Subject: Apple picking robot for next season

Hello,

We harvest apples under contract in trellised dwarf orchards, and we can't find enough pickers. We build and repair our own field equipment. Please design us a tracked picking robot with four arms, which picks both sides of an alley and fills crates. We will build ten a year.

The rows stand 3.6 m apart, and 2.4 m between them is free to drive through. Fruit hangs 1.4 to 1.8 m from the alley's middle and 0.6 to 2.1 m above the ground. Apples are 70 to 90 mm across and need up to 30 N to part from the branch. Each hand must carry 0.5 kg. We want 1,200 apples an hour, with no more than 5% bruised.

The crate is ours: 410 x 352 x 230 mm, up to 20 kg full. An attendant walks behind and changes it, and its base shouldn't be higher than 1.2 m then. The robot also tows our crate cart, 300 kg laden. Its drawbar eye is 40 mm thick, takes a 24 mm pin and rides 625 mm above the ground.

For transport, keep within 3.0 m length, 3.0 m height and 1,500 kg. The alleys are wet grass with slopes up to 15%, so mean ground pressure must stay below 30 kPa. It should drive at 2 km/h and turn on the headland. It works in rain, dust and wet leaves, for four hours on a charge, and recharges overnight within ten hours.

People work close by. A stop button, or anyone stepping into the danger area, must halt all motion, to ISO 13849-1 PL d.

Our technicians tune the machine in the orchard with two 15 inch laptops, 340 x 245 mm, which need somewhere to stand. They also repair it there with hand tools, so a damaged arm must come off without dismantling the rest.

Regards,
Harvest operations

The designer's answer:

**What the alley asks for**

The far fruit hangs 1.8 m from the middle and the near fruit 1.4 m. On each side the arms must cover a band 1.5 m high at both depths. The worst arm load is full reach with 0.5 kg in the hand and a 30 N pull across the arm. The worst drive loads are the 15% slope with the cart, and turning on grass.

**Two arms above each other on each side**

Two arms side by side along the row would each have to cover the whole height. At the near fruit that means about ±50° of pitch. Each bay is 1.45 m long, so two bays and a 0.75 m console exceed 3.0 m. I stack the arms instead, in one bay between two portal frames.

All pitch axes lie 780 mm from the middle. The upper ones are 2,045 mm high, the lower left 1,065 mm and the lower right 1,270 mm. With the lower arms level, their tails pass at different heights.

A jointed arm with two 0.7 m links would push its elbow about 0.63 m off the line when it picks 0.6 m from its axis. That is most of the 775 mm between the right-hand axes. A telescope stays in line, so each arm pitches, travels 860 mm along the row and extends 850 mm. The wrist then swings, slides 60 mm and twists.

The telescope is one tube. Its tail crosses the middle when drawn in, so the controller must keep opposite tails 200 mm apart along the row. A two-stage telescope would shorten the tail, but adds another guide and drive.

**Arm tube and its drives**

The tube is 55 x 2.5 mm aluminium 6061. At full reach the fruit is 1.45 m beyond the front guide. Weight and pull make about 86 N m there, or 21 MPa at a section with rack-screw holes. Three times that at a hole's edge is 63 MPa, under the alloy's fatigue strength of about 97 MPa. The pull alone bends it 3 mm; a 45 mm tube with the same wall would bend nearly 6 mm.

- **Pitch:** wrist and hand, an estimated 2.5 kg, act near 1.1 m, and the fruit at 1.41 m: 27 + 7 = 34 N m. The pull adds 42 N m. The geared servo gives 70 N m continuously and 200 N m at peak, and the beam and motors behind the axis relieve it.
- **Pitch stop:** peak torque on a 90 mm radius gives 200 / 0.09 = 2.2 kN, taken by polyurethane buffers. The lower left arm has its own crank plate, which stops it before it meets its tray.
- **Telescope:** 1.27 N m through 5:1 on a 15.75 mm pinion radius is 400 N before losses, rated at 300 N. Speed is 0.99 m/s.
- **Traverse:** a 20 mm lead ball screw gives 300 N at 0.8 m/s. Moving about 9 kg at 4 m/s² takes 36 N. The pinion's drag on its shaft adds an estimated 130 N.
- **Wrist swing:** the actuator gives 8 N m, and 16 N m at peak. A 30 N pull across the hand at 0.51 m needs 15 N m, so the hand should pull along its tool.

The telescope's 2.5 kg motor stays on the beam and turns a hexagon shaft, along which the pinion slides. On the carriage, it would add over a quarter to the moving mass.

**A hand that hooks behind the apple**

One servo closes three fingers. Its 5 mm crank turns 90° and moves a plate 7 mm, which swings the fingers about 38°. At 1.2 N m the crank gives 240 N, or 80 N a finger. The 11 mm lever leaves about 13 N at a pad 69 mm from the pivot. Current feedback must hold it lower for soft fruit.

**Carrying fruit without long drops**

The hand releases over a foam-padded shelf. A 114 mm gap leads a 90 mm apple onto a side belt, and a plough turns it into a sloping, padded tray.

From the lower trays it must rise about 1.6 m to the chute. A 30° conveyor would need 2.8 m of length, more than the whole machine. Two upright finger elevators do it in covers 384 mm wide. Their rows are 134 mm apart, so 14 apples of 0.3 kg load the belt with 41 N. On a 41.5 mm radius that is 1.7 N m; the gearmotor gives 5 N m.

A chute and centre belt join both flows. Another finger belt lowers the fruit into the crate. The crate stands on an 800 N column and sinks 200 mm, which clears the belt's guard by 12 mm.

**Long tracks and a stiff chassis**

Each track is 200 mm wide with 2,088 mm on the ground. With a full crate the robot weighs about 1,340 kg: 13.1 kN / 0.835 m² = 16 kPa. One metre of contact would give 33 kPa, which is too much.

A transaxle drives both sprockets at 330 N m each. On a 137.5 mm radius that is 4.8 kN together. The slope with the cart needs 2.4 kN, and rolling resistance at 8% another 1.3 kN.

A 200 x 100 x 3 mm box beam inside each track carries its side plates.

**Making ten a year**

Ten frames don't justify castings or press tools. Chassis, console and portals are sawn S235 tube and laser-cut sheet, welded and coated. Closed tubes get vent holes. Troughs and covers are folded or rolled DC01, and slots take up the error between weldments.

Arm beams are sawn from 6063 profile; yokes and motor plates are milled 6061. Pinions are hobbed from 16MnCr5 and case-hardened, as they slide on a hardened shaft. Palms, fingers and grip plates are sintered PA12: their forks and cheeks come out in one piece, and only the pin holes are reamed.

Tracks, transaxle, servos, rails, ball screws, conveyor gearmotors, belts and column are bought.

**Power, leads and stopping**

Two 48 V, 105 Ah batteries hold 10 kWh and slide out behind the rear apron. Servo drives sit in two cabinets.

Leads cross each pitch axis in a slack loop and follow the carriage in an energy chain. A spring reel feeds the telescope. The wrist motors have their own drivers, so four cores carry power and CAN. A loose 500 mm coil serves tool slide and twist.

Four stop buttons and two laser scanners act through a two-channel relay on paired contactors. These cut every motor's supply, and the brakes fall in.

**Building and repairing it**

Chassis, transaxle and tracks come first, then the portals. Arm modules are built on the bench and lifted in. Elevators, side belts, console, cabinets, column, crate filler and chute follow.

Once its drive is off and its leads are free, a module is held by four M10 bolts, reached from inside the bay. A track comes off after the elevator's boot and the outer plate are removed and the idler is moved back 60 mm.

**Check against the brief**

- **Fruit zone:** met. At 1.4 m from the middle the arms cover 0.46 to 2.38 m, and upper and lower ranges overlap. Level reach is 2.19 m from the middle. The farthest fruit, 1.8 m out and 0.6 m up, is 1.22 m from the lower right axis, within 1.41 m.
- **Fruit size, 0.5 kg and 30 N:** arm forces are met by calculation for a pull along the tool. A pull across it takes the wrist swing close to its peak torque and is to be tested. The open fingers leave about 125 mm for a 90 mm apple. Grip is to be tested, because 1.2 N m is near such a small servo's stall torque, and three pads press with only 39 N against the 30 N pull. If fruit slips, the hand needs a stronger servo.
- **1,200 apples an hour:** to be tested. Pitching 70° each way at 45°/s takes 3.1 s, and reach, grip and twist add about 2 s. An 8 s cycle gives 1,800 before stops for driving and crate changes. At 1,200 an hour the crate needs changing every three to four minutes.
- **Bruising:** to be tested, and the main risk. Falls reach an estimated 145 mm, and the elevator combs are unpadded steel, which needs a soft facing. Large apples arriving together can also bridge in a tray, so a side belt runs only with its elevator.
- **Width, length and height:** met at 2,100, 2,693 and 2,645 mm of 2,400, 3,000 and 3,000, with arms level and wrists folded. In work, an upper arm pitched fully down lifts its tail to about 2.9 m.
- **Mass:** the budget is 1,150 kg, but the pieces add up to an estimated 1,320 kg. That is within 1,500 kg, to be weighed.
- **Ground pressure, speed and slope:** met at 16 kPa mean of the 30 allowed, 2.3 km/h and 3.7 kN needed of 4.8 kN. Across the slope it would tip only with its centre of mass 0.685 / 0.15 = 4.6 m up, above its top. Grip on wet grass is to be tested.
- **Headland turn:** to be tested. It needs about 560 N m a side, between the rated 330 and the peak 700, so the transaxle's maker must confirm it for a turn's length. The track lugs also pass only 10 mm under the elevator floors, where mud may pack; if so, scrapers must be added.
- **Crate and cart:** met. The crate's base comes down to 1,024 mm, and its 200 N is well within the column's 800 N. It must be lifted over 5 mm locating studs, which leaves only 7 mm under the belt's guard. The hitch has a 46 mm gap centred at 625 mm and a 24 mm pin.
- **Four hours:** to be tested; it allows a mean draw of 2.5 kW. **Recharging:** met by calculation, 10 kWh at 48 V and 30 A in 7 h, from an external charger.
- **Rain and dust, and PL d:** to be tested and validated on the finished machine. Conveyors and wrists have no brakes, so that includes whether a loaded elevator runs back after a stop. If it does, its drive needs a brake. Stopping for anyone in the danger area is missed at the rear: the scanners watch only the sides and front, so the robot reverses only while a key is held. Before any robot is released for work, a third laser scanner must watch the rear, with or without the cart, on a safety relay with inputs for three and a reset outside the fields. Still to be worked out are a place clear of the drawbar and of the batteries' way out, a field that the towed cart doesn't trip, and where the reset goes. That takes the cart's width and drawbar length, which the brief doesn't give, and the measured stopping time. Each crate change, and anyone at the desks, will then halt all motion, so the crate must sink before the attendant steps in, and technicians must step back to try out a new setting.
- **Laptops and arm exchange:** two desks give both laptops room to stand, and the modules unbolt. How a module's weight is held, up to 2 m above the ground, is still to be worked out. The right desk also holds the router, which stands 2 mm from the rear edge: 310 - 60 - 2 = 248 mm is left for the laptop's 245 mm. With the router 25 mm further forward, the laptop would overhang the front edge by about 20 mm. Its lid can't lean back either, with the router's upright body 15 mm behind it, so the router must move off this desk.

The model doesn't have three changes yet: it still lacks the third laser scanner with its relay and reset, the combs' facing and the router's new place.

design.py (build123d, millimetres) builds the pieces and their assembly, and ends with product, the parts list, where each made piece names the folder of its shop programs. Its other words: bodies: what moves as one, the first standing still; joins: how the copies of a body hold; joints: a tree, each at 0 in the pose drawn; stops: copies that meet at the end of a range; loops: pins that close a linkage; couples: gears, screws, belts and cables; cables: drawn only; order: each copy with the way it comes from, and how far; show: about six seconds of the product at work; carries: the load of its use; yearly: how many are made in a year; spec: the ratings, loads, sizes and flows of such a product; drives: what moves each axis; tools: tool points with their payload; tolerances: datums, sizes and fits that matter, by piece. Part 1 of 6:

FILE: design.py
"""Four-arm tracked apple picking robot. x to the right, y along the row from the crate end, z up."""
import math
from contextlib import contextmanager

from build123d import *


# Turned pieces are (outside steps, bore steps), each step (diameter, from, to). Tubes are (w, h, wall, corner radius).
PITCH = {3: 0.5, 4: 0.7, 5: 0.8, 6: 1, 8: 1.25, 10: 1.5, 12: 1.75}  # ISO 261 coarse
SENSOR_THREAD = {12: 1}  # M12 x 1, the barrel of a sensor to IEC 60947-5-2
CLEAR = {3: 3.4, 4: 4.5, 5: 5.5, 6: 6.6, 8: 9, 10: 11, 12: 13.5}  # ISO 273 medium
LEAD_IN, VENT = 0.5, 7  # chamfer of turned edges; hole in each tube that is welded shut
EDGE_BREAK = 0.3  # of all laser-cut metal, on both faces, before it is bent, welded or coated; drawn square
PRESS, SLIP = 0.02, 0.02  # bearing seats N7 and, by half as much, k5; shafts that slide into a bought bore
CLINCH_HOLE, RIVET_HOLE = {3: 4.2, 4: 5.4, 5: 6.4, 6: 8.7}, {5: 7, 6: 9, 10: 13, 12: 16}  # nuts set in sheet, and in tube
ACCESS = {6: 11, 8: 15, 10: 18}  # a cap screw's head passes a tube's near wall
FLOAT, WASHER_T = 3, 1  # between two weldments an M5 screw has a slot so long each way, and a wide washer
SIDES = (-1, 1)


def grid(dx, dy, x=0, y=0):
    """The corners of a rectangle dx by dy about (x, y); two points if a side is 0."""
    return sorted({(x + i * dx / 2, y + j * dy / 2) for i in SIDES for j in SIDES})


def polar(r, angle):
    return r * math.cos(math.radians(angle)), r * math.sin(math.radians(angle))


def circle(d, count, start=45, x=0, y=0):
    return [(x + u, y + v) for u, v in (polar(d / 2, start + k * 360 / count) for k in range(count))]


# Running gear
TRACK_X, TRACK_MID, TRACK_W, TRACK_PITCH, TRACK_BAND, LUG_H = 585, 1245, 200, 72, 25, 25
WHEEL_R, WHEEL_T, WHEEL_HUB, SPROCKET_TEETH = 125, 20, 70, 12
WHEELBASE = 29 * TRACK_PITCH
AXLE_Z = WHEEL_R + TRACK_BAND + LUG_H
TRACK_PLATE_T, TRACK_GAP = 6, 105
ROLLERS = [(y, 100) for y in (-630, -210, 210, 630)]
TRACK_TUBE, TRACK_BEAM_HALF, TRACK_BEAM_Z = (200, 100, 3, 6), 840, 210  # a box beam inside each track carries both its plates
TRACK_PADS, PAD_BOLTS, PAD_T = [(s * x, TRACK_BEAM_Z) for s in SIDES for x in (210, 630, 800)], grid(0, 46), 2 * TRACK_GAP - TRACK_TUBE[0]
WHEEL_BEARING, WHEEL_SEAL, WHEEL_SEAT, END_FLOAT = (20, 47, 14), (28, 47, 7), 53, 0.2  # 6204 behind a DIN 3760 seal
WHEEL_BORE = [(47 - PRESS, -75, -WHEEL_SEAT), (41, -WHEEL_SEAT, WHEEL_SEAT - END_FLOAT), (47 - PRESS, WHEEL_SEAT - END_FLOAT, 75)]
TRACK_ROLLER = [(100, -75, -40), (54, -40, 40), (100, 40, 75)], WHEEL_BORE
IDLER_HUB = [(WHEEL_HUB, -75, 75)], WHEEL_BORE
AXLE_HALF, SPACER_L = TRACK_GAP - END_FLOAT, TRACK_GAP - WHEEL_SEAT - WHEEL_BEARING[2]  # the axle's bolts clamp spacers and inner rings
WHEEL_AXLE = [(20 - SLIP, -AXLE_HALF, -WHEEL_SEAT), (26, -WHEEL_SEAT, WHEEL_SEAT), (20 - SLIP, WHEEL_SEAT, AXLE_HALF)], []
AXLE_SPACER = [(WHEEL_SEAL[0], 0, SPACER_L)], [(20.1, 0, SPACER_L)]
SPLINES, SPLINE_BORE, SPLINE_D, SPLINE_W = 8, 36, 42, 7  # ISO 14 medium series: 40 MPa on the flanks at 700 N m
FLANK_PLAY, ROOT_PLAY, TIP_PLAY = 0.1, 0.04, 0.6  # the spline's sliding fit, all off the shaft; it centres on the root
SPROCKET_HUB = [(WHEEL_HUB, -30, 30)], [(SPLINE_BORE, -30, 30)]
DRIVE_BOLTS = grid(64, 104) + grid(64, 0, 0, 98)
IDLER_TAKE_UP, IDLER_SLACKEN = 10, 60  # right back, the idler gives 120 of slack; the track's horns need 63 to pass its rim
TENSION_LUG_AT, TENSION_BOLT = IDLER_SLACKEN + 16, 90
SPROCKET_Y, PORTAL_RISE, TRACK_MOTORS = TRACK_MID - WHEELBASE / 2, 135, grid(240, 0, 0, 160)  # the second motor lies ahead of the first

# Chassis
BODY_W, DECK_L, DECK_Z, APRON_Z, SKIN = 1380, 750, 750, 390, 3
RAIL_TUBE, CROSS_TUBE, OUTRIGGER_TUBE, BEARER_TUBE = (60, 120, 3, 6), (80, 120, 3, 6), (100, 60, 5, 10), (60, 60, 4, 8)
RAIL_X, RAIL_TOP, RAIL_END = 430, 500, 2507
CHASSIS_HALF = TRACK_X - TRACK_GAP - TRACK_PLATE_T
CHASSIS_TOP = DECK_Z - SKIN - 60
CROSS_YS, TRACK_LEG_Y, BEARER_YS = (455, 955, 2435), 2045, (33, 717)
DECK_BOLT_XS = (190, 560)
LAMPS, LAMP_SCREWS = grid(1060, 0, 0, 441), grid(60, 0)
LATCHES, LATCH_SCREWS, KEEPER_Z = grid(828, 0, 0, 520), grid(34, 0), 470
HITCH_ZS, HITCH_Y = (590, 648), -40
HITCH_PIN, CLIP_AT, CLIP_WIRE, CLIP_HOLE = ([(20, -115, -74), (24, -74, 0), (50, 0, 12)], []), -82, 4, 4.5  # R-clip DIN 11024
STRAP_AT, STRAP_SCREWS, REFLECTOR_Z = (140, 538), grid(0, 36), 160
FLAP_SCREWS = grid(50, 0, 0, 399)
APRON_SCREWS, KEEPER_W, HITCH_W = grid(1300, 0, 0, CHASSIS_TOP - 30), 96, 120
BATTERY, BATTERY_X, BATTERY_Y, BATTERY_FLOOR = (300, 540, 190), 213, 376, 428
BATTERY_SCREWS, BATTERY_SOCKET, TAPE_T = grid(240, 570), (0, -230), 1
BATTERY_WALL, BATTERY_TRAY_L, BATTERY_BEARER_Y, BATTERY_BEARER_L = RAIL_X - 34, 606, 428, 684
SCANNER, SCANNER_AT, SCANNER_SCREWS, SCANNER_PLATE_T = (112, 150), (780, 2565), grid(70, 70), 4  # side and height; one at each front corner

# Console and cabinets
DECK_TUBE, CONSOLE_TUBE = (60, 60, 3, 6), (40, 40, 3, 5)
CONSOLE_X, CONSOLE_TOP, SHELF_Z, INNER_X = 670, 1930, 1330, 248
CONSOLE_YS, SHELF_YS = (20, 730), (465, 695)
PANEL_T, PANEL_H = 1.5, 570
SHELF_RAIL_TOP, DRIP = SHELF_Z - PANEL_T, (7, 18)  # the power bay's roof lies on the shelf rails, and drips clear of the front panel
SIDE_SCREWS, WALL_SCREWS = grid(710, 440, 0, 280), grid(1340, 380, 0, 280)
LEFT_DESK, RIGHT_DESK = (420, 440, 207), (378, 310, 250)  # width, depth, height
CABINET_X, CABINET_Y, CABINET = 390.5, 440, (505, 300, 605)  # depth
CABINET_SCREWS = grid(400, 230, 0, 140)
DOOR_DEPTH, HINGE_OUT, HINGE_Y, HINGE_ZS, LOCK_X, LOCK_SCREWS = 20, 6, 421, (1480, 1785), 186, grid(0, 56)
PANEL_WAY, WALL_WAYS = (-100, 440), [(-60, 40), (-290, 260), (295, 340)]  # grommets
CENTRE_PANEL, BUTTONS = (272, 500), [(100, z) for z in (300, 370, 440)]
EYE_X, HANGER_YS = 225, (480, 700)
HANGER_X, ROOF_NUTS = CABINET_X - EYE_X, [(s * EYE_X, y - CABINET_Y) for s in SIDES for y in HANGER_YS]
ENTRY_Z, ENTRY_HOLES, ENTRY_SCREWS = 50, [(x, z) for z in (-11, 11) for x in range(-54, 55, 12)], grid(146, 0)
GEAR_Y, GEAR_Z = 272, (110, 590)
SERVO_DRIVES, SERVO_DRIVE = [(x, 230) for x in (-175, -105, -35, 35, 105, 175)], (45, 150, 110)
COMPUTER, CONTROLLER, RELAY, UPPER_ROW = (210, 130, 75), (160, 100, 55), (45, 100, 110), 480
TRACK_DRIVER, CONVERTER, CONTACTOR, JUNCTION = (190, 130, 70), (200, 120, 60), (110, 120, 90), (110, 130, 165)
FUSE_BLOCK, FUSE_ROW, SAFETY_CONTACTOR = (220, 44, 45), 360, (100, 120, 90)
LOUVRES, LOUVRE_WAY, DOOR_FRAME, DOOR_SEAL_H = grid(340, 0, 0, 62) + grid(260, 0, 0, 525), 92, 22, 21  # air comes in by the lower filters and leaves by the upper
POWER_Y, CABLE_WAYS, DECK_WAY, FLOOR_WAY, FLOOR_WAY_Y = 590, grid(680, 0, 0, 610), (70, 150, 20), (420, 110, 15), 130
FLOOR_MEMBRANES, LIFT_DRIVER = [(x, y) for y in (-28, 0, 28) for x in range(-180, 181, 40)], (60, 100, 45)
HATCH, HATCH_SCREWS, WALL_CONTROLS, PANEL_HOLE = (780, 420), grid(804, 380, 0, 280), grid(0, 90, 605, 400), 22.3
POWER_GEAR = [("Track controller", TRACK_DRIVER, -480), ("Converter", CONVERTER, -190), ("Lift driver", LIFT_DRIVER, -48),
              ("Safety contactor", SAFETY_CONTACTOR, 82), ("Contactor", CONTACTOR, 210), ("Track controller", TRACK_DRIVER, 480)]

# Crate lift
LIFT_Y, LIFT_STAGE, COLUMN_FOOT, PLATFORM_Z = 195, 100, 7, 1190
COLUMN = [(100, 70), (116, 86), (132, 102)]
COLUMN_SCREWS, PLATFORM_SCREWS = grid(152, 110), grid(90, 60)
PLATFORM, CRATE = (410, 424, 34), (352, 410, 230)
CRATE_STUDS = grid(CRATE[0] - 74, CRATE[1] - 74)  # screw heads inside the rim of its foot

# White frame
POST_TUBE, BAR_TUBE, BRACE_TUBE = (50, 50, 3, 6), (50, 50, 2, 4), (35, 35, 2, 4)
POST_X, PORTAL_YS, POST_FOOT, POST_TOP, TOP_BAR, TIE_Z = 654, (955, 2457), 570, 2595, 1770, 1675  # posts and ties
FOOT_T, FOOT_BOLTS = 10, grid(96, 0)
VEE_X, VEE_ANGLE, KNEE = 25, 32, 305
CROSS_PANEL_Z, CROSS_PANEL_SCREW_Z, ANTENNA_X = (2130, 2205), 2165, 40
CROSS_PANEL_HALF, CROSS_FLANGE, ANTENNA_SHELF = POST_X + 20, 12, (600, 44)  # beside the shelf the upper arms' cable loops swing past
CROSS_PANEL_SCREWS = grid(2 * POST_X, 0, 0, CROSS_PANEL_SCREW_Z)
STOP_Z, CONSOLE_STOP, STOP_SCREWS = 1500, (675, 110), grid(0, 84)  # two on the front posts, two beside the desks

# Conveyors
COVER_Y, COVER_R, COVER_ZS, COVER_T, SHAFT_W = 760, 192, (402, 2418), 2, 136
BOOT_X, BOOT_Z = 52, 360  # the cover is notched over the track
BOOT_ZS, BOOT_SCREWS = (220, 430), grid(70, 0, 135, 416)  # the boot beside the track comes off to change it
ELEVATOR_ZS, PILLAR_ZS, LID_PILLAR_ZS, OUTLET_Z, JUNCTION_Z = (502, 2385), (720, 1560, 2220), (1150, 1900), 2108, 2000
DRUM_D, BELT_T, BELT_W, FINGER_D, FINGER_GAP, FINGER_PITCH = 80, 3, 112, 12, 42, 133
FILLER_FINGER, ELEVATOR_FINGER = 120, 95
V_GUIDE, DRUM_GROOVE = (10, 6, 6), (66, SHAFT_W / 2 - 6, SHAFT_W / 2 + 6)  # K10 rib (foot, tip, height): the belt wanders 1 each way
PILLAR, COVER_SPACER = ([(20, 0, SHAFT_W)], []), ([(24, 0, 30)], [(9, 0, 30)])
HEAD_DRUM = [(30, 2, 10), (DRUM_D, 10, DRUM_GROOVE[1]), DRUM_GROOVE, (DRUM_D, DRUM_GROOVE[2], 126), (16, 126, 139), (12 - SLIP, 139, 162)], []
DRUM_SEAT, GEARMOTOR_SCREWS, SMALL_BEARING_SCREWS = 12.02, grid(64, 64), grid(48, 0)
TAKE_UP, HEAD_TAKE_UP, SLACKEN = 16, 25, 15  # each belt is 0.5% short and is laced slack; a tail roller stretches it, in an elevator the head drum
NUT_PLATE_T, JACK, JACK_SCREWS, JACK_OUT, JACK_GAP = 6, (60, 24, 15), grid(44, 0), 7, SLACKEN + 8
JACK_BOLT, JACK_PLATE_H = 60, 70
JACKED = 120, 18.5  # from the head drum's axis down to the foot of its gear motor, and of its bearing
SILL, WINDOW_H, WINDOW_FLAP, OUTLET_H, HEAD_PAD_H = 44, 250, 50, 170, 130
INLET_COMB, INLET_LEDGE, STRIPPER_COMB = (136, -4), (25, -8), (170, 40)  # length and slope
LACING_Z, LACING_WAY, LACING_SCREWS, LACING_PIN_WAY = 1050, (112, 200), grid(0, 230), 10
CHUTE_Z, CHUTE_H, CHUTE_SLOPE, CHUTE_MOUTH, CHUTE_SCREW_Z = 2041, 98, 8, 66, 2140
CHUTE_ARCH, CHUTE_FLAP = 15, 8  # both leave 116 for the fruit on its way to the centre belt
TROUGH_X, TROUGH_W, TROUGH_H, TROUGH_ZS, TROUGH_YS = 775, 180, 120, (520, 1430), (1010, 2400)
SIDE_DRUM_D, SIDE_DRUM_Z, SIDE_DRUM_YS, SIDE_BELT_W = 50, 42, (1062, 2266), 160
CROWN, CROWN_ENDS, CROWN_LAND = 0.3, (8, 168), (SIDE_DRUM_D, 48, 128)  # drum and roller taper toward the flat belt's edges, which centres it (ISO 22)
CROWN_END_D = SIDE_DRUM_D - 2 * CROWN
SIDE_DRUM = [(CROWN_END_D, 5, CROWN_ENDS[0]), CROWN_LAND, (CROWN_END_D, CROWN_ENDS[1], 171), (16, 171, 179), (12 - SLIP, 179, 196)], []
TROUGH_SCREWS, GATE_YS = grid(56, 84, 95, TROUGH_H / 2), (1048, 1200)
TROUGH_NUTS = [(y + e * u, z) for y, e in zip(PORTAL_YS, (1, -1)) for u, z in TROUGH_SCREWS]
TRAY_X, TRAY_END, TRAY_DROP, TRAY_R, TRAY_FALLS = 1050, 1206, 50, 60, (7, 6)  # the floor falls inward and rearward
TRAY_SCREWS, FINGER_RAKE, BED_L, TAIL_GUARD_SCREWS = grid(0, 75, -37, 57), 10, 200, grid(120, 0, 0, 16)
CATCH_YS, CATCH_ZS, CATCH_L, CATCH_SLOPE, CATCH_LAP = (1250, 2215), (216, 356), 52, 18, 20  # padded shelves over the side belts leave 114 for the fruit
FENCE_H, FENCE_TOPS, FOAM_T = 165, (215, 350), 10
FILLER_Y, FILLER_ZS, FILLER_T, FILLER_FRONT = 190, (1430, 1968), 8, 360
CENTRE_YS, CENTRE_Z, FRUIT_SENSOR = (475, 875), 1897, (295, 1915)
LIP_AT, LIP_SLOPE, LIP_BAR, GUARD_TOP = (402, 1902), 20, (20, 10), 1875
SLIDE_Z, SLIDE_R, SLIDE_ANGLE, GUARD_FOAM = 1424, FILLER_FRONT - FILLER_Y, 62, 4  # the guard curls under the filler, inside the crate
FILLER_PILLARS, HANGER_SCREW_ZS, GUARD_ZS = [(190, 1560), (190, 1780), (560, 1897), (740, 1897), (905, 1985)], (1962, 1996), (1480, 1800)  # the last pillar stops the fruit

# Arm modules: u out along the arm from the pitch axis, y along the beam
PITCH_X, BAY_Y, BAY_HALF = 780, 1705, 725
PITCH_RANGE, TRAVERSE, STROKE, TOOL_STROKE, GRIP_TURN = (-45, 40), (-312, 548), 850, 60, 90
ARMS = {  # side, height, pitch, carriage place, extension
    "upper left": (-1, 2045, 14, 355, 0),
    "upper right": (1, 2045, 30, 395, 35),
    "lower left": (-1, 1065, 37, -195, 10),
    "lower right": (1, 1270, -22, -205, 140),
}
MOUNT_T, MOUNT_BOLTS, SHIM_T = 12, grid(0, 110, POST_X - PITCH_X), PORTAL_YS[1] - POST_TUBE[0] // 2 - BAY_Y - BAY_HALF
PITCH_BEARING_BOLTS, PITCH_DRIVE_SCREWS = grid(0, 99), grid(100, 100)
PITCH_STOP, PITCH_STOP_R, PITCH_STOP_ANGLE, PITCH_STOP_SCREWS = (50, 30, 68), 90, 20, grid(26, 0)  # 2.2 kN at the drive's peak
PITCH_BUFFER, PITCH_OVERRUN = (40, 30), 2  # a horn meets its buffer so many degrees beyond the range
LOW_ARM, LOW_PITCH_RANGE = "lower left", (-35, PITCH_RANGE[1])  # the lowest module is stopped before its arm meets the tray or its tail the chassis
BEAM_U, BEAM, BEAM_HALF, BEAM_PORTS, CRANK_T = -122, 60, 660, grid(42, 42), 12
BEAM_ROOM = [(-14, -22), (14, -22), (14, -14), (26, -14), (26, 14), (14, 14), (14, 26), (-14, 26), (-14, 14), (-26, 14), (-26, -14), (-14, -14)]
IDLE_TRUNNION = [(64, -8, 0), (30, 0, 16), (25 - SLIP, 16, 58)], []
DRIVE_TRUNNION = [(64, -8, 0), (30, 0, 16), (25 - SLIP, 16, 157)], []
TRUNNION_SCREWS, KEY, KEY_DEPTH, KEY_AT = circle(48, 4), (8, 7, 40), 4, 108  # DIN 6885 A
TRUNNION_DOWELS, SLEEVE_PORTS, SLEEVE, SLEEVE_SEAT = grid(48, 0), BEAM_PORTS[::3], (10, 8.4, 14), 6  # dowels carry the pitch torque
GUIDE_YS, GUIDE_H, BLOCK_YS, BLOCK_SCREWS = [-392 + 60 * k for k in range(18)], 30, (-52, 52), grid(32, 36)  # size 20 profile rail
MOTOR_PLATE_Y, MOTOR_PLATE_T, MOTOR_PLATE_SCREWS, MOTOR_PLATE_DOWELS = -424, 15, grid(42, 0), grid(16, 0)
PLATE_DOWEL, PLATE_DOWEL_SEAT = (5, 16), 9
DIAMOND_SHANK, DIAMOND = 6, (4.96, 1, 4)  # the second pin, whose shank the beam traps; its head over the lands, a land's width, across
STAY_AT, STAY = (-226, -115), ([(16, 0, BEAM_HALF + MOTOR_PLATE_Y - MOTOR_PLATE_T)], [])
SERVO_SCREWS, SERVO_PILOT = circle(70, 4), 50  # 60 mm servo flange
SCREW_AT, SCREW_LEAD, NUT_BORE, NUT_SCREWS, NUT_BLOCK_Y = (-187, -72), 20, 39.3, [polar(25, angle) for angle in (30, 150, 210, 330)], 45
BRACKET_L, SUPPORT_PILOT, SUPPORT_SCREWS = 65, 40, circle(50, 4)  # the ball screw's fixed bearing, and its FF15 floating one
SUPPORT_BEARING_D, SUPPORT_BEARING_ZS = 32, (-5, 4)  # the 6002 in the FF15
SHAFT_AT, HEX, HEX_BORE, PINION_WAY = (BEAM_U, -84), 13, 13.1, 28
COUPLING = [(32, 0, 14), (28, 14, 18), (32, 18, 34)], [(14, 0, 15), (12, 15, 34)]
BUFFER_AT = (-78, -35)
SWITCH_AT, SWITCH_ZS, SWITCH_WAY = (-193, -392), (-44, 6), 12.5  # the carriage plate passes 4 under the home sensor
FLANK, CHAIN_TRAY_U, CHAIN_FLOOR, CHAIN_TRAY_YS = BEAM_U - BEAM / 2, -292, -20, (-420, 651)
CHAIN_US, CHAIN_D, CHAIN_SCREWS, TOW_Y, TOW_W = (-182, -276), 15, grid(0, 12), -62, 16  # the chain's fixed run and its towed one
TOW_SCREWS, REEL_AT, REEL, REEL_SCREWS = grid(26, 0, -226, TOW_Y), (-300, -106), (110, 56), grid(0, 40, 32, -10)
CARRIAGE_U, CARRIAGE_HALF, CARRIAGE_T = (-250, -50), 87, 10
UNDER = -GUIDE_H - CARRIAGE_T
ARM_W, ARM_D, ARM_WALL = -138, 55, 2.5
GUIDE_US, GUIDE_T, LINER_T, LINER_SCREWS = (-235, -65), 20, 15, grid(58, 58)
GUIDE_SCREWS, PINION_BLOCK_SCREWS, NUT_BLOCK_SCREWS, PINION_BLOCK_Y = 50, 60, 36, (10, 26)
WIPER_T, WIPER_LIP, NIPPLE_AT, WICK = 5, (18, 2), (-23, 27), (20, 12)  # the lip's bore and thickness; the nipple's angle and radius
GREASE_NIPPLE_D = 6  # thread, major diameter
GREASE_NIPPLE_DEEP = 5.5  # length of the thread
GREASE_NIPPLE_AF = 9  # hexagon, across flats
GREASE_NIPPLE_BODY = 12.5  # height of the hexagon
GREASE_NIPPLE_ANGLE = 90  # the head's lean from the thread's axis
GREASE_NIPPLE_Z = 8.0  # height at which the head's axis leaves the thread's
GREASE_NIPPLE_OUT = 4.5  # along the head's axis to its foot
GREASE_NIPPLE_HEAD = 6.5  # diameter of the head's bead, which the coupler grips
MODULE, PINION_TEETH, RACK_TEETH, RACK_W, RACK_H, RACK_SEAT, BACKLASH = 1.5, 21, 225, 12, 13, 26.75, 0.15
YOKE_WAY, LINER_WAY, NOTCH_R = (ARM_D + 3, RACK_W + 4, 44), (ARM_D + 0.4, RACK_W + 0.2, 44), 3.5  # bore, width and reach of the rack's notch
TOOTH = math.pi * MODULE
RACK_L = RACK_TEETH * TOOTH
THIN_BEARING, JOURNAL = (20, 32, 7), 20 + PRESS / 2  # 6804
PINION = [(JOURNAL, -18, -10), (23, -10, -7), (MODULE * (PINION_TEETH + 2), -7, 7), (23, 7, 10), (JOURNAL, 10, 18)], [(HEX, -18, 18)]
CLEAT_YS, CLEAT_T, CLEAT_SCREW, LANES = (-390, -90, 290, 500), 12, 33, (-8, 2, 12, 22, 44)
DRIVE_GUARD = [(BEAM_U + BEAM / 2, 46), (BEAM_U + BEAM / 2, 10), (-32, -10), (-32, -94)]  # from the beam's outer flank down to 4 above the rack
CAMERA_Y, HOOD_SCREWS, CAMERA_SCREWS = 118, grid(0, 70), grid(45, 0)

# Arm tube and wrist
SWING_U, BOOM_END, RACK_START, RACK_SCREWS = 50, -1205, -1155, [(7 + 42 * k) * TOOTH for k in range(6)]
COLLAR_END, PLUG_SCREW, PLUG_ANGLES, PLUG_FLAT, WRIST_T, SWING_PILOT = 49, 60, (60, 180, 300), 22, 12, 14.2
DRIVER_WAY, LEAD_WAY, KEY_SLOT = 9, 7, 7.1
TUBE_PLUG = [(ARM_D, 33, COLLAR_END), (49.7, COLLAR_END, 69)], [(14, 33, 51), (36, 51, 69)]
STOP_COLLAR = [(66, -10, 10)], [(55.3, -10, 10)]
WRIST_SCREWS, SWING_SCREWS, SMALL_MOTOR_SCREWS = grid(0, 20, 41), circle(34, 4), grid(0, 22)
TAIL_COLLAR_L, TAIL_BUFFER_L, OVERRUN, TAIL_ANGLES = 20, 20, 5, (90, 270)  # the buffer meets the liner so far beyond the working stroke
TAIL_COLLAR = [(68, 0, TAIL_COLLAR_L)], [(55.3, 0, TAIL_COLLAR_L)]
TAIL_BOX, TAIL_SCREWS, TAIL_GAP, TAIL_DRAIN, TAIL_FLOOR = (84, 72, 44), grid(73, 61), 4, 10, 4
REEL_LEAD, REEL_LEAD_D = (-GUIDE_H - REEL[1] / 2 - ARM_W, 70), 8  # where the reel's lead runs beside the tube
HORN_XS, SADDLE, SADDLE_Z, SADDLE_SCREWS = (20, 30), (26, 10, 2), 65, grid(18, 0)  # at full stroke the horn stays behind the reel
GASKET_T, GASKET_GAP, INSERT_R, INSERT = 2, 1.4, 24.5, (7, 8)  # the lid squeezes its gasket by 30%
WRIST_BOARD, BOARD_SCREWS, BOARD_HOLE, BOARD_WAY = (60, 56, 1.6), grid(52, 48), 3.2, 11
FOREARM_END, SLIDE_D, SLIDE_TUBE, KEY_SCREW, PISTON_SCREW, LEAD_EXIT = 282, 45, (122, 298), 115, 129, 190
NOSE_RING = [(49.7, 262, FOREARM_END), (64, FOREARM_END, 300)], [(45.3, 262, 300)]
NOSE_SCREW, FOREARM_DRAIN = 272, 73
LEAD_D, LEAD_ANGLE, TIE_ZS = 3, 30, (105, 260)  # the hand's lead is tied along the forearm
COIL_R, COIL_ANGLE, COIL_ZS = 37, 780, (305, 321)  # its loose coil, 500 long, closes to radius 29 with the slide out and half a turn of twist
SLIDE_PISTON = [(49.7, 108, 122), (39.7, 122, 136)], [(10.5, 108, 136)]
LEAD_NUT_SCREWS, TOOL_LEAD, SLIDE_LEAD = grid(0, 16), 8, 84
TWIST_HOUSING = [(39.7, 262, 298)], [(12.1, 262, 266), (29, 266, 278), (32.03, 278, 298)]  # the bearings slide in, and are bonded

# Hand
HAND_AT, HAND_D, HAND_WALL, HAND_L, FLANGE_T, FRUIT_AT = 301, 50, 1.5, 85, 10, 147
TWIST_SPINDLE = [(20, -27, -24.3), (19, -24.3, -23), (JOURNAL, -23, -9), (22, -9, 0), (HAND_D, 0, 2), (46.7, 2, FLANGE_T)], [(6.05, -27, FLANGE_T)]
GUIDE_ROD, GUIDE_RODS, GRIP_SERVO_SCREWS = ([(4, 1, 8.5), (3, 8.5, FLANGE_T), (6, FLANGE_T, 81)], []), [polar(18, angle) for angle in (30, 150)], grid(27, 0, 0, -10)
GUIDE_ROD_WAY = 6.4  # a sliding fit in sintered nylon
CRANK_H, CRANK_R, ROD_PIN, PLATE_H = 35, 5, (5, 57), (62, 70)
LINK_R, LINK_HS, LINK_T, LINK_EYE, PIVOT, FINGER_ANGLES = 10, (74, 96), 2, 3.1, (21, 97), (90, 210, 330)
CRANK_PIN = (polar(CRANK_R, -GRIP_TURN / 2)[0], CRANK_H + polar(CRANK_R, -GRIP_TURN / 2)[1])
PIVOT_PIN, PIVOT_EYE, LINK_PIN, PIN_GRIP = (4, 26), 4.1, (3, 8), 0.05  # solid pins, pressed into reamed nylon, that run free in the eyes
FINGER_HUB, CHEEK_T, CHEEK_R, PALM_D = 10, 5, 5.5, 60  # 13 MPa in the cheeks at the 66 N from the side that turns the swing back
FINGER_FACE, FINGER_BACK, FINGER_W, FINGER_PAD = [(6, 18), (18, 53), (-7, 84)], [(-3, 87), (27, 55), (11, 9), (0, 9)], 16, (30, 15, 5)

STEEL, SHEET, C45, STAINLESS = "mild steel S235", "steel DC01", "steel C45", "stainless steel 304"
ALU, ALU_SHEET, ALU_PROFILE, ACETAL = "aluminium 6061-T6", "aluminium 5052-H32", "aluminium 6063-T6", "acetal (POM)"
BLUE, WHITE, DARK, BLACK = "#4aaef5 paint", "#f4f4f4 paint", "#3c4043 paint", "#18181a plastic"
SILVER, ZINC, GREY = "aluminium", "zinc steel", "#b4b4b8 paint"

# ---------------------------------------------------------------- features
X, Y, Z = Vector(1, 0, 0), Vector(0, 1, 0), Vector(0, 0, 1)
CENTRE, CUT = [(0, 0)], Mode.SUBTRACT


def at(x=0, y=0, z=0, up=Z, right=None):
    """A frame at (x, y, z) whose own z is up and whose own x is right."""
    return Location(Plane((x, y, z), x_dir=(Y if abs(up.X) > 0.9 else X) if right is None else right, z_dir=up))


FLAT, FRONT, SIDE = at(), at(up=-Y), at(up=X)  # sketches in (x, y), (x, z) and (y, z)


def radial(angle, r, z):
    return Rot(0, 0, angle) * at(r, 0, z, X)


def shifted(points, places):
    return [(x + u, y + v) for x, y in places for u, v in points]


def outline(points, r=0):
    """A polygon; a third number on a point is that corner's radius, else r."""
    face = Face(Wire.make_polygon([p[:2] for p in points]))
    for p in points:
        if radius := p[2] if len(p) > 2 else r:
            face = face.fillet_2d(radius, [face.vertices().sort_by_distance((*p[:2], 0))[0]])
    return face


def prism(points, z0, z1, on=FLAT, r=0, mode=Mode.ADD):
    extrude(on * Pos(0, 0, z0) * outline(points, r), z1 - z0, dir=Plane(on).z_dir, mode=mode)


def pads(w, h, z0, z1, points=CENTRE, on=FLAT, r=0, mode=Mode.ADD):
    face = outline([(-w / 2, -h / 2), (w / 2, -h / 2), (w / 2, h / 2), (-w / 2, h / 2)], r)
    extrude([on * Pos(x, y, z0) * face for x, y in points], z1 - z0, dir=Plane(on).z_dir, mode=mode)


def pockets(w, h, z0, z1, points=CENTRE, on=FLAT, r=0):
    pads(w, h, z0, z1, points, on, r, CUT)


def bosses(d, z0, z1, points=CENTRE, on=FLAT, mode=Mode.ADD):
    with Locations([on * Pos(x, y, (z0 + z1) / 2) for x, y in points]):
        Cylinder(d / 2, z1 - z0, mode=mode)


def holes(d, z0, z1, points=CENTRE, on=FLAT):
    bosses(d, z0, z1, points, on, CUT)


def slots(d, a, b, z0, z1, on=FLAT, mode=CUT):
    with BuildSketch(mode=Mode.PRIVATE) as slot:
        SlotCenterPoint(((a[0] + b[0]) / 2, (a[1] + b[1]) / 2), b, d)
    extrude(on * Pos(0, 0, z0) * slot.sketch, z1 - z0, dir=Plane(on).z_dir, mode=mode)


def float_slots(z0, z1, points):
    for x, y in points:
        slots(CLEAR[6], (x - FLOAT, y), (x + FLOAT, y), z0, z1)


def hexagon(flats, z0, z1, mode=Mode.ADD, r=0):
    prism(circle(flats / math.cos(math.pi / 6), 6, 0), z0, z1, r=r, mode=mode)


def blind_holes(d, depth, core, more, on, points=CENTRE):
    """Holes down from a face; the core drill goes deeper and leaves its point."""
    r, floor = core / 2, -depth - more
    section = outline([(0, 0), (d / 2, 0), (d / 2, -depth), (r, -depth), (r, floor), (0, floor - 0.6 * r)])
    tool = Solid.revolve(FRONT * section, 360, Axis.Z)
    add([on * Pos(x, y) * tool for x, y in points], mode=CUT)


def blind_taps(d, depth, on, points=CENTRE):
    blind_holes(d, depth, d - PITCH[d], 3 * PITCH[d], on, points)


def contour(steps, way=1):
    """(radius, z) along a row of steps, with a lead-in on each edge that stands out; way is -1 in a bore."""
    points = []
    for k, (d, z0, z1) in enumerate(steps):
        first, last = (not 0 <= j < len(steps) or way * (d - steps[j][0]) > 3 for j in (k - 1, k + 1))
        points += [(d / 2 - way * LEAD_IN, z0), (d / 2, z0 + LEAD_IN)] if first else [(d / 2, z0)]
        points += [(d / 2, z1 - LEAD_IN), (d / 2 - way * LEAD_IN, z1)] if last else [(d / 2, z1)]
    return points


def turned(outside, bore=()):
    inner = contour(bore, -1) or [(0, outside[0][1]), (0, outside[-1][2])]
    revolve(FRONT * outline(contour(outside) + inner[::-1]), Axis.Z)


def box_tube(section, length, start=0, end=0):
    """Hollow section along z, mitred about y through its middle at both ends."""
    w, h, wall, r = section
    pads(w, h, -w, length + w, r=r)
    pockets(w - 2 * wall, h - 2 * wall, -w, length + w, r=r - wall)
    a, b = (w * math.tan(math.radians(m)) for m in (start, end))
    prism([(-w, -a), (w, a), (w, length + b), (-w, length - b)], -h, h, FRONT, mode=Mode.INTERSECT)


def tube_cap(section):  # its ribs are drawn as squeezed
    w, h, wall, r = section
    pads(w, h, 0, 5, r=r)
    pads(w - 2 * wall, h - 2 * wall, -15, 0, r=r - wall)
    pockets(w - 2 * wall - 6, h - 2 * wall - 6, -15, 0, r=2)


def round_tube(d, wall, z0, z1):
    bosses(d, z0, z1)
    holes(d - 2 * wall, z0, z1)


def folded(path, t, z0, z1, on=FLAT, r=None):
    """Bent sheet that lies to the left of path; the inside radius is one thickness unless r is given."""
    r, spots = r or t, [Vector(*p) for p in path]
    left = [Z.cross((b - a).normalized()) for a, b in zip(spots, spots[1:])]
    near, far = [], []
    for p, a, b in zip(spots, left[:1] + left, left + left[-1:]):
        q, turn = p + (a + b) * (t / (1 + a.dot(b))), round(a.cross(b).Z, 6)
        near.append((p.X, p.Y, turn and r + t * (turn > 0)))
        far.append((q.X, q.Y, turn and r + t * (turn < 0)))
    prism(near + far[::-1], z0, z1, on)


def pan(w, length, h, t):
    """A sheet on z = 0 with four flanges up and relieved corners."""
    for a, b, on in ((w / 2, length / 2, FRONT), (length / 2, w / 2, SIDE)):
        folded([(-a, h), (-a, 0), (a, 0), (a, h)], t, 2.5 * t - b, b - 2.5 * t, on)


def band(d, t, span, w):
    """An endless belt round two wheels of diameter d, at x = 0 and x = span."""
    slots(d + 2 * t, (0, 0), (span, 0), -w / 2, w / 2, mode=Mode.ADD)
    slots(d, (0, 0), (span, 0), -w / 2, w / 2)


def stations(r, span, count, phase=0):
    """Even places round such a belt at radius r: x along it, y outward."""
    half, places = span + math.pi * r, []
    for k in range(count):
        back, s = divmod((k + phase) * 2 * half / count, half)
        run = Pos(min(s, span), 0) * Rot(0, 0, -math.degrees(max(s - span, 0) / r)) * Pos(0, r)
        places.append(Pos(span, 0) * Rot(0, 0, 180) * run if back else run)
    return places


def guided_band(span):
    """A belt with a V-guide welded along its inside, which runs in the drums' grooves."""
    (foot, tip, h), r = V_GUIDE, DRUM_D / 2
    rib = SIDE * outline([(r + 1, -foot / 2), (r + 1, foot / 2), (r, foot / 2), (r - h, tip / 2), (r - h, -tip / 2), (r, -foot / 2)])
    band(DRUM_D, BELT_T, span, BELT_W)
    with Locations(FLAT, Pos(span, 0) * Rot(0, 0, 180)):
        add([Solid.extrude(rib, X * span), Solid.revolve(rib, 180, Axis.Z)])


def finger_belt(span, length, rake=0):
    guided_band(span)
    r = (DRUM_D + BELT_T) / 2
    rows = stations(r, span, round(2 * (span + math.pi * r) / FINGER_PITCH), 0.51)
    with Locations([row * Rot(0, 0, -rake) * at(0, length / 2, k * FINGER_GAP, Y) for row in rows for k in (-1, 0, 1)]):
        Cylinder(FINGER_D / 2, length)


def ears(size):
    return grid(0, size[1] + 16)


def device(size, sockets):
    """A bought electrical unit on z = 0: case, two fixing ears, and keyed sockets on its face."""
    w, h, deep = size
    pads(w, h, 0, deep, r=4)
    pads(min(w, 40), h + 30, 0, 3, r=3)
    holes(CLEAR[4], 0, 3, ears(size))
    pockets(4, 4, 12, deep - 8, [(s * w / 2, y) for s in SIDES for y in (-30, -15, 0, 15, 30)])  # cooling ribs
    pads(14, 14, deep, deep + SOCKET_H, sockets)


# ---------------------------------------------------------------- the list of pieces
PIECES = {}


def title(make):
    return make.__name__[5:].replace("_", " ").capitalize()


def made(material, finish, **more):
    def enter(make):
        PIECES[title(make)] = {"folder": make.__name__[5:], "material": material, "finish": finish, **more}
        return make
    return enter


def bought(name, material, finish, grams, **more):
    def enter(make):
        PIECES[title(make)] = {"bought": name, "material": material, "finish": finish, "grams": grams, **more}
        return make
    return enter


def spot(frame, x=0, y=0, z=0):
    return [round(v, 4) for v in (frame * Pos(x, y, z)).position]


def threads(d, z0, z1, points=CENTRE, on=FLAT, male=False, pitch=0):
    return [{"male": male, "d": d, "pitch": pitch or PITCH[d], "from": spot(on, x, y, z0), "to": spot(on, x, y, z1)} for x, y in points]


# ---------------------------------------------------------------- standard parts
def make_cap_screw(d, length):
    with BuildPart() as p:
        bosses({3: 5.5, 4: 7, 5: 8.5, 6: 10, 8: 13, 10: 16}[d], 0, d)
        bosses(d, -length, 0)
        hexagon(0.8 * d, 0.45 * d, d, CUT)
    return p.part


def make_button_screw(d, length):
    r, h = {3: 5.7, 4: 7.6, 5: 9.5, 6: 10.5, 8: 14}[d] / 2, 0.55 * d
    with BuildPart() as p:
        revolve(FRONT * outline([(0, -length), (d / 2, -length), (d / 2, 0), (r, 0), (0.93 * r, 0.4 * h), (0.45 * r, h), (0, h)]), Axis.Z)
        hexagon(0.6 * d, 0.4 * h, h, CUT)
    return p.part


def make_hex_bolt(d, length):
    flats, h = {5: (8, 3.5), 6: (10, 4), 8: (13, 5.3), 10: (16, 6.4), 12: (18, 7.5)}[d]
    with BuildPart() as p:
        hexagon(flats, 0, h)
        bosses(d, -length, 0)
    return p.part


def make_tapping_screw(d, length):
    with BuildPart() as p:
        turned([(d, -length, 0), (5.6, 0, 2.2)])
        for w, h in ((3, 0.7), (0.7, 3)):
            pockets(w, h, 1, 2.2)
    return p.part


def make_set_screw(d, length):
    with BuildPart() as p:
        bosses(d, -length, 0)
        hexagon(d / 2, -2, 0, CUT)
    return p.part


def make_clinch_nut(d):
    body, h = {3: (6.3, 1.5), 4: (7.9, 2), 5: (8.7, 2), 6: (11, 4)}[d]
    with BuildPart() as p:
        bosses(body, 0, h)
        bosses(CLINCH_HOLE[d], -0.9, 0)
        holes(d, -0.9, h)
    return p.part


def make_rivet_nut(d):  # without its thin head and the bulge behind the wall
    with BuildPart() as p:
        bosses(RIVET_HOLE[d], -6 - d, 0)
        holes(d, -6 - d, 0)
        holes(d + 0.3, -5, 0)
    return p.part


def make_lock_nut():
    with BuildPart() as p:
        hexagon(16, 0, 5)
        holes(10, 0, 5)
    return p.part


def make_plain_washer():
    with BuildPart() as p:
        round_tube(24, 5.5, 0, 2.5)
    return p.part


@bought("wide washer ISO 7093 M5, 5.3 x 15 x 1", STAINLESS, "stainless steel", 1.2)
def make_wide_washer():
    with BuildPart() as p:
        bosses(15, 0, WASHER_T)
        holes(5.3, 0, WASHER_T)
    return p.part


def make_dowel(d, length):
    with BuildPart() as p:
        turned([(d, 0, length)])
    return p.part


def make_bearing_ring(size, outer):
    bore, outside, w = size
    split = bore + 0.32 * (outside - bore)
    with BuildPart() as p:
        bosses(outside if outer else split, 0, w)
        holes(split + 0.1 if outer else bore, 0, w)
    return p.part


# ---------------------------------------------------------------- running gear
@bought("rubber track 200 x 72 x 70, steel cords and cores, chevron lugs", "rubber", "#332c28 rubber", 44000)
def make_track():
    r, count, half = WHEEL_R + TRACK_BAND / 2, 2 * WHEELBASE // TRACK_PITCH + SPROCKET_TEETH, TRACK_BAND / 2
    lugs = []
    for s in SIDES:
        with BuildPart() as lug:
            for y, w in ((half - 10, 20), (half + LUG_H + 1, 11)):
                with BuildSketch(Plane.XZ.offset(-y)):
                    add(outline([(-22 - w, s * 14), (-22 + w, s * 14), (22 + w, s * TRACK_W / 2), (22 - w, s * TRACK_W / 2)]))
            loft(ruled=True)
            bosses(2 * AXLE_Z, -TRACK_W, TRACK_W, [(0, -r)], mode=Mode.INTERSECT)  # crowned to the wheels
        lugs += [place * lug.part for place in stations(r, WHEELBASE, count, 0.5 + s / 4)]
    with BuildPart() as p:
        band(2 * WHEEL_R, TRACK_BAND, WHEELBASE, TRACK_W)
        with Locations(stations(r, WHEELBASE, count)):  # windows for the sprocket's teeth
            Box(40, 2 * TRACK_BAND, WHEEL_T + 4, mode=CUT)
        with Locations([place * Pos(0, -half - 8, s * 25) for place in stations(r, WHEELBASE, count, 0.5) for s in SIDES]):  # guide horns
            Box(24, 24, 20)
        add(lugs)
    return p.part


def axle_holes(window):
    holes(CLEAR[10], 0, TRACK_PLATE_T, ROLLERS)
    slots(CLEAR[10], (-WHEELBASE / 2 - IDLER_TAKE_UP, AXLE_Z), (-WHEELBASE / 2 + IDLER_SLACKEN, AXLE_Z), 0, TRACK_PLATE_T)
    for x in (-420, 0, 420):  # mud falls out here
        slots(140, *grid(window, 0, x, AXLE_Z - 10), 0, TRACK_PLATE_T)


@made(STEEL, DARK)
def make_inner_track_plate():
    top, rear, ear = RAIL_TOP - 110, WHEELBASE / 2 + 60, CROSS_TUBE[0] / 2 + 10
    edge = [(TRACK_MID - y + u, z) for y in sorted((*CROSS_YS, TRACK_LEG_Y)) for u, z in ((ear, 295), (ear, top), (-ear, top), (-ear, 295))]
    with BuildPart() as p:
        prism([(rear, 100), (rear, 295), *edge[:-1], (edge[-1][0], 240), (-1110, 140), (-690, 70), (690, 70)], 0, TRACK_PLATE_T, r=12)
        axle_holes(30)
        slots(WHEEL_HUB + 0.5, (WHEELBASE / 2, AXLE_Z), (rear, AXLE_Z), 0, TRACK_PLATE_T)  # the transaxle slides in from the rear
        holes(CLEAR[10], 0, TRACK_PLATE_T, shifted(DRIVE_BOLTS, [(WHEELBASE / 2, AXLE_Z)]))
    return p.part


@made(STEEL, DARK)
def make_outer_track_plate():
    nose, top = -WHEELBASE / 2 - 45, TRACK_BEAM_Z + 55
    with BuildPart() as p:
        prism([(nose, 140), (-690, 70), (690, 70), (TRACK_BEAM_HALF, 160), (TRACK_BEAM_HALF, top), (-TRACK_BEAM_HALF, top), (nose, 215)], 0, TRACK_PLATE_T, r=20)
        axle_holes(190)
        holes(CLEAR[10], 0, TRACK_PLATE_T, shifted(PAD_BOLTS, TRACK_PADS))
    return p.part


@made(STEEL, DARK)
def make_track_beam():
    with BuildPart() as p:
        box_tube(TRACK_TUBE, 2 * TRACK_BEAM_HALF)
        holes(CLEAR[12], 0, TRACK_TUBE[0] / 2, [(v, TRACK_BEAM_HALF + x) for x, _ in TRACK_PADS for _, v in PAD_BOLTS], SIDE)  # vents, and room for the bolts' tips
    return p.part


@made(STEEL, DARK)
def make_track_beam_cap():
    w, h, wall, r = TRACK_TUBE
    with BuildPart() as p:
        pads(w - wall, h - wall, 0, SKIN, r=r)
    return p.part


@made(STEEL, DARK)
def make_track_beam_pad():
    with BuildPart() as p:
        pads(50, 80, 0, PAD_T, r=6)
        holes(10, 0, PAD_T, PAD_BOLTS)
    return p.part


TRACK_BEAM_FOOT, RAIL_FOOT = TRACK_BEAM_Z - TRACK_TUBE[1] / 2, RAIL_TOP - RAIL_TUBE[1]


@made(STEEL, DARK)
def make_track_knee():  # leads the track beam's twist into a cross member
    with BuildPart() as p:
        box_tube(CROSS_TUBE, RAIL_FOOT - CROSS_TUBE[1] - TRACK_BEAM_FOOT)
    return p.part


@made(STEEL, DARK)
def make_track_leg():  # stands in for a cross member where the arms' tails dip
    with BuildPart() as p:
        box_tube(CROSS_TUBE, RAIL_FOOT - TRACK_BEAM_FOOT)
    return p.part


@made(STEEL, DARK)
def make_tension_lug():
    with BuildPart() as p:
        pads(28, 40, 0, 12)
        holes(10, 0, 12)
    return p.part


@made(C45, DARK)
def make_track_roller():
    with BuildPart() as p:
        turned(*TRACK_ROLLER)
    return p.part


@made(C45, ZINC)
def make_wheel_axle():
    with BuildPart() as p:
        turned(*WHEEL_AXLE)
        for s in SIDES:
            blind_taps(10, 22, at(z=s * AXLE_HALF, up=Z * s))
    return p.part


@made("stainless steel 303", "bright steel")
def make_axle_spacer():  # the seal's lips run on it
    with BuildPart() as p:
        turned(*AXLE_SPACER)
    return p.part


SEALED_BEARING = "sealed ball bearing 6204-2RS C3, 20 x 47 x 14, greased for life"


@bought(SEALED_BEARING, "bearing steel", "ground steel", 35)
def make_wheel_bearing_inner():
    return make_bearing_ring(WHEEL_BEARING, False)


@bought(SEALED_BEARING, "bearing steel", "ground steel", 71)
def make_wheel_bearing_outer():
    return make_bearing_ring(WHEEL_BEARING, True)


def lip_seal(bore, outside, w):
    bosses(outside + 0.2, 0, w)
    holes(bore, 0, w)
    holes(outside - 4, 0, w - 1.5)


@bought("shaft lip seal with dust lip DIN 3760 AS 28 x 47 x 7, packed with grease", "rubber NBR", "black rubber", 12)
def make_wheel_seal():
    with BuildPart() as p:
        lip_seal(*WHEEL_SEAL)
    return p.part

@made(STEEL, DARK)
def make_idler_hub():
    with BuildPart() as p:
        turned(*IDLER_HUB)
    return p.part


@made("structural steel S355", DARK)
def make_idler():
    with BuildPart() as p:
        round_tube(2 * WHEEL_R, WHEEL_R - WHEEL_HUB / 2 - 0.1, 0, WHEEL_T)
        holes(50, 0, WHEEL_T, circle(156, 6))
    return p.part


@made("structural steel S355", DARK)
def make_sprocket():
    with BuildPart() as p:
        with BuildSketch():
            Circle(WHEEL_R)
            with PolarLocations(WHEEL_R, SPROCKET_TEETH):
                Polygon((-5, -20), (22, -8), (22, 8), (-5, 20), align=None)
        extrude(amount=WHEEL_T)
        holes(WHEEL_HUB + 0.2, 0, WHEEL_T)
        holes(50, 0, WHEEL_T, circle(156, 6))
    return p.part


def splines(d, w, z0, z1, mode=Mode.ADD):
    for k in range(SPLINES // 2):
        pads(d, w, z0, z1, on=Rot(0, 0, k * 360 / SPLINES), mode=mode)


@made("structural steel S355", DARK)
def make_sprocket_hub():
    with BuildPart() as p:
        turned(*SPROCKET_HUB)
        splines(SPLINE_D, SPLINE_W, -30, 30, CUT)
    return p.part


@made(STEEL, ZINC)
def make_end_washer():
    with BuildPart() as p:
        bosses(56, 0, TRACK_PLATE_T)
        holes(CLEAR[12], 0, TRACK_PLATE_T)
    return p.part


TRACK_DRIVE = "crawler transaxle: two brushless motors 48 V 2 kW with encoder and spring brake, oil-sealed twin gearbox 60:1 with portal ends and splined shafts"
PORTAL_FACES = [at(s * CHASSIS_HALF, up=X * s, right=Y * s) for s in SIDES]


@bought(TRACK_DRIVE, "cast iron", "#1c1c1e paint", 54000, threads=[hole for face in PORTAL_FACES for hole in threads(10, 0, -21, DRIVE_BOLTS, face)])
def make_track_gearbox():  # one rigid housing from track frame to track frame
    ends = [(y, 147) for y, _ in TRACK_MOTORS]
    with BuildPart() as p:
        bosses(70, 50 - CHASSIS_HALF, CHASSIS_HALF - 50, [(0, PORTAL_RISE)], SIDE)
        bosses(90, -260, -150, [(0, PORTAL_RISE)], SIDE)
        slots(150, *ends, -150, 0, SIDE, Mode.ADD)
        for x in (-138, -78, -14):
            slots(180, *ends, x, x + 14, SIDE, Mode.ADD)
        bosses(12, -146, -14, shifted(circle(165, 8, 22.5), ends), SIDE)
        for face in PORTAL_FACES:
            slots(130, (0, 0), (0, PORTAL_RISE), -50, 0, face, Mode.ADD)
            bosses(146, -50, 0, on=face)
            bosses(WHEEL_HUB, 0, 78, on=face)
            holes(50.1, -30, 78, on=face)
            holes(10, -21, 0, DRIVE_BOLTS, face)
    return p.part


@bought(TRACK_DRIVE, "aluminium", SILVER, 12000)
def make_track_motor():
    with BuildPart() as p:
        bosses(132, 0, 210)
        for z in (10, 198):
            bosses(164, z, z + 12)
        bosses(9, 22, 198, circle(148, 4))
        bosses(110, 210, 256)
        bosses(28, 256, 276)  # socket for power, brake and encoder
    return p.part


@bought(TRACK_DRIVE, "steel", "bright steel", 2200, threads=threads(12, 140, 112))
def make_track_shaft():
    with BuildPart() as p:
        turned([(50, -30, 81), (SPLINE_BORE - ROOT_PLAY, 81, 140)])
        splines(SPLINE_D - TIP_PLAY, SPLINE_W - FLANK_PLAY, 81, 139)
        holes(12, 112, 140)
    return p.part


# ---------------------------------------------------------------- chassis
@made(STEEL, DARK)
def make_chassis_rail():
    with BuildPart() as p:
        box_tube(RAIL_TUBE, RAIL_END - SKIN)
    return p.part


@made(STEEL, DARK)
def make_cross_member():
    with BuildPart() as p:
        box_tube(CROSS_TUBE, 2 * CHASSIS_HALF)
        holes(VENT, 0, 60, [(0, CHASSIS_HALF)], FRONT)
    return p.part


OUTRIGGER_HALF = POST_X + 76


@made(STEEL, DARK)
def make_outrigger():
    with BuildPart() as p:
        box_tube(OUTRIGGER_TUBE, 2 * OUTRIGGER_HALF)
        holes(RIVET_HOLE[12], -30, 0, [(0, OUTRIGGER_HALF + s * POST_X + u) for s in SIDES for u, _ in FOOT_BOLTS], FRONT)
    return p.part


@bought("ribbed plug for tube 100 x 60 x 5", "LDPE", BLACK, 30)
def make_outrigger_plug():
    with BuildPart() as p:
        tube_cap(OUTRIGGER_TUBE)
    return p.part


BEARER_HALF = BODY_W / 2 - SKIN


@made(STEEL, DARK)
def make_deck_leg():
    with BuildPart() as p:
        box_tube(BEARER_TUBE, CHASSIS_TOP - BEARER_TUBE[1] - RAIL_TOP)
        holes(ACCESS[8], 0, 30, [(0, LATCHES[0][1] - RAIL_TOP)], FRONT)  # vent, and room for a latch's nut
    return p.part


@made(STEEL, DARK)
def make_deck_bearer():
    with BuildPart() as p:
        box_tube(BEARER_TUBE, 2 * BEARER_HALF)
        holes(RIVET_HOLE[10], -30, 0, [(0, BEARER_HALF + s * x) for s in SIDES for x in DECK_BOLT_XS], FRONT)
        holes(RIVET_HOLE[6], -30, 0, [(0, BEARER_HALF + x) for x, _ in APRON_SCREWS], SIDE)
    return p.part


@made(STEEL, DARK)
def make_hitch_post():
    with BuildPart() as p:
        box_tube(BEARER_TUBE, CHASSIS_TOP - BEARER_TUBE[1] - HITCH_ZS[0] + 10)
    return p.part


@made(STEEL, DARK)
def make_skirt():
    with BuildPart() as p:
        prism([(SKIN + 1, APRON_Z), (DECK_L, APRON_Z), (DECK_L, CHASSIS_TOP), (SKIN + 1, CHASSIS_TOP)], -SKIN / 2, SKIN / 2, r=3)
    return p.part


@made(STEEL, DARK)
def make_apron():  # the batteries' cover: its latches pull it down on the keepers, and two screws hold its top
    half, top = BODY_W / 2, CHASSIS_TOP - 1
    edge = [(half, top, 3), (half, APRON_Z, 3), (440, APRON_Z, 3), (395, 440, 3), (395, 490, 10)]
    with BuildPart() as p:
        prism(edge + [(-x, *rest) for x, *rest in edge[::-1]], -SKIN, 0, FRONT)
        pockets(KEEPER_W + 4, 8, -SKIN, 0, [(x, KEEPER_Z + 2) for x, _ in LATCHES], FRONT)
        pockets(HITCH_W + 16, 28, -SKIN, 0, [(0, z + 6) for z in HITCH_ZS], FRONT, 4)  # round the lugs and their welds
        holes(7.5, -SKIN, 0, APRON_SCREWS, FRONT)
        holes(CLINCH_HOLE[4], -SKIN, 0, shifted(LAMP_SCREWS, LAMPS) + shifted(LATCH_SCREWS, LATCHES), FRONT)
        holes(CLINCH_HOLE[5], -SKIN, 0, shifted(STRAP_SCREWS, [STRAP_AT]), FRONT)
        holes(CLEAR[5], -SKIN, 0, shifted(FLAP_SCREWS, grid(2 * TRACK_X, 0)), FRONT)
        holes(16, -SKIN, 0, LAMPS, FRONT)
    return p.part


@made(STEEL, DARK)
def make_battery_tray():
    wall, top, floor = BATTERY_WALL, RAIL_TOP, BATTERY_FLOOR - SKIN
    with BuildPart() as p:
        folded([(-wall - 45, top), (-wall, top), (-wall, floor), (wall, floor), (wall, top), (wall + 45, top)], SKIN, -BATTERY_TRAY_L / 2, BATTERY_TRAY_L / 2, FRONT)
        pockets(180, 180, floor, BATTERY_FLOOR, grid(2 * BATTERY_X, 240), r=30)
        holes(CLINCH_HOLE[6], floor, BATTERY_FLOOR, shifted(BATTERY_SCREWS, grid(2 * BATTERY_X, 0)))
    return p.part


@made(STEEL, DARK)
def make_battery_bearer():  # on edge on a cross member, under all four slide tapes
    half, top = BATTERY_BEARER_L / 2, BATTERY_FLOOR - SKIN
    with BuildPart() as p:
        prism([(-half, RAIL_FOOT), (half, RAIL_FOOT), (half, top), (-half, top)], -TRACK_PLATE_T / 2, TRACK_PLATE_T / 2)
    return p.part


@made(STEEL, DARK)
def make_battery_spine():  # between the batteries: leads their inner edges' weight to the bearer and the end plate
    half, top = BATTERY_TRAY_L / 2, RAIL_TOP - SKIN
    with BuildPart() as p:
        prism([(-half, BATTERY_FLOOR), (half, BATTERY_FLOOR), (half, top), (-100, top), (-half, BATTERY_FLOOR + 25, 6)], -SKIN / 2, SKIN / 2)
    return p.part


@made(STEEL, DARK)
def make_battery_end_plate():  # closes the tray's front from wall to wall
    h = RAIL_TOP - BATTERY_FLOOR
    with BuildPart() as p:
        pads(2 * BATTERY_WALL, h, 0, SKIN, [(0, RAIL_TOP - SKIN - h / 2)], r=3)
    return p.part


@made(STEEL, DARK)
def make_scanner_bracket():  # under the front outrigger's end
    with BuildPart() as p:
        prism([(-120, -140), (-50, -140), (50, -45), (50, 50), (-55, 50), (-55, -65), (-120, -65)], -SCANNER_PLATE_T / 2, SCANNER_PLATE_T / 2, r=8)
        holes(CLEAR[5], -SCANNER_PLATE_T, SCANNER_PLATE_T, SCANNER_SCREWS)
    return p.part


@bought("outdoor safety laser scanner, presence sensor 275 degrees, protective field 4 m, two OSSD outputs, PL d, 24 V 7 W, IP67", "aluminium", "#e8c020 paint", 1150, threads=threads(5, 0, -10, SCANNER_SCREWS))
def make_safety_scanner():  # hangs head down, and sweeps for legs below the troughs and above the tracks
    side, h = SCANNER
    with BuildPart() as p:
        pads(side, side, -80, 0, r=22)
        revolve(FRONT * outline([(0, -80), (42, -80), (52, 12 - h), (52, -h, 4), (0, -h)]), Axis.Z)  # optics hood
        bosses(16, -side / 2 - 14, -side / 2, [(0, -30)], SIDE)  # socket
        holes(5, -10, 0, SCANNER_SCREWS)
    return p.part


@bought("LiFePO4 battery pack 48 V 105 Ah, 200 A, 400 A peak, with BMS protection, thermistor and fuse, IP65", "steel", "#55585c paint", 47000)
def make_battery():
    w, length, h = BATTERY
    with BuildPart() as p:
        pads(w, length, 0, h, r=10)
        pads(w - 40, length + 56, 0, 4, r=8)
        holes(CLEAR[6], 0, 4, BATTERY_SCREWS)
        pockets(120, 30, h - 20, h, grid(0, 240), r=8)  # grips
        pads(150, 60, 50, 66, [(0, -length / 2 - 18)], r=10)  # handle to draw it out by
        pockets(120, 34, 50, 66, [(0, -length / 2 - 17)], r=6)
        pockets(56, 36, h - 15, h, [BATTERY_SOCKET], r=4)  # keyed power socket
    return p.part


@bought("self-adhesive UHMW polyethylene slide tape 40 x 1, 600 long", "UHMW-PE", "white plastic", 23)
def make_slide_tape():  # a battery slides out on two strips with about 90 N
    with BuildPart() as p:
        pads(40, 600, 0, TAPE_T)
        holes(10, 0, TAPE_T, [(0, y) for _, y in BATTERY_SCREWS[:2]])
    return p.part


@made(STEEL, DARK)
def make_hitch_lug():
    with BuildPart() as p:
        prism([(-HITCH_W / 2, SKIN), (-32, -72, 25), (32, -72, 25), (HITCH_W / 2, SKIN)], 0, 12)
        holes(25, 0, 12, [(0, HITCH_Y)])
    return p.part
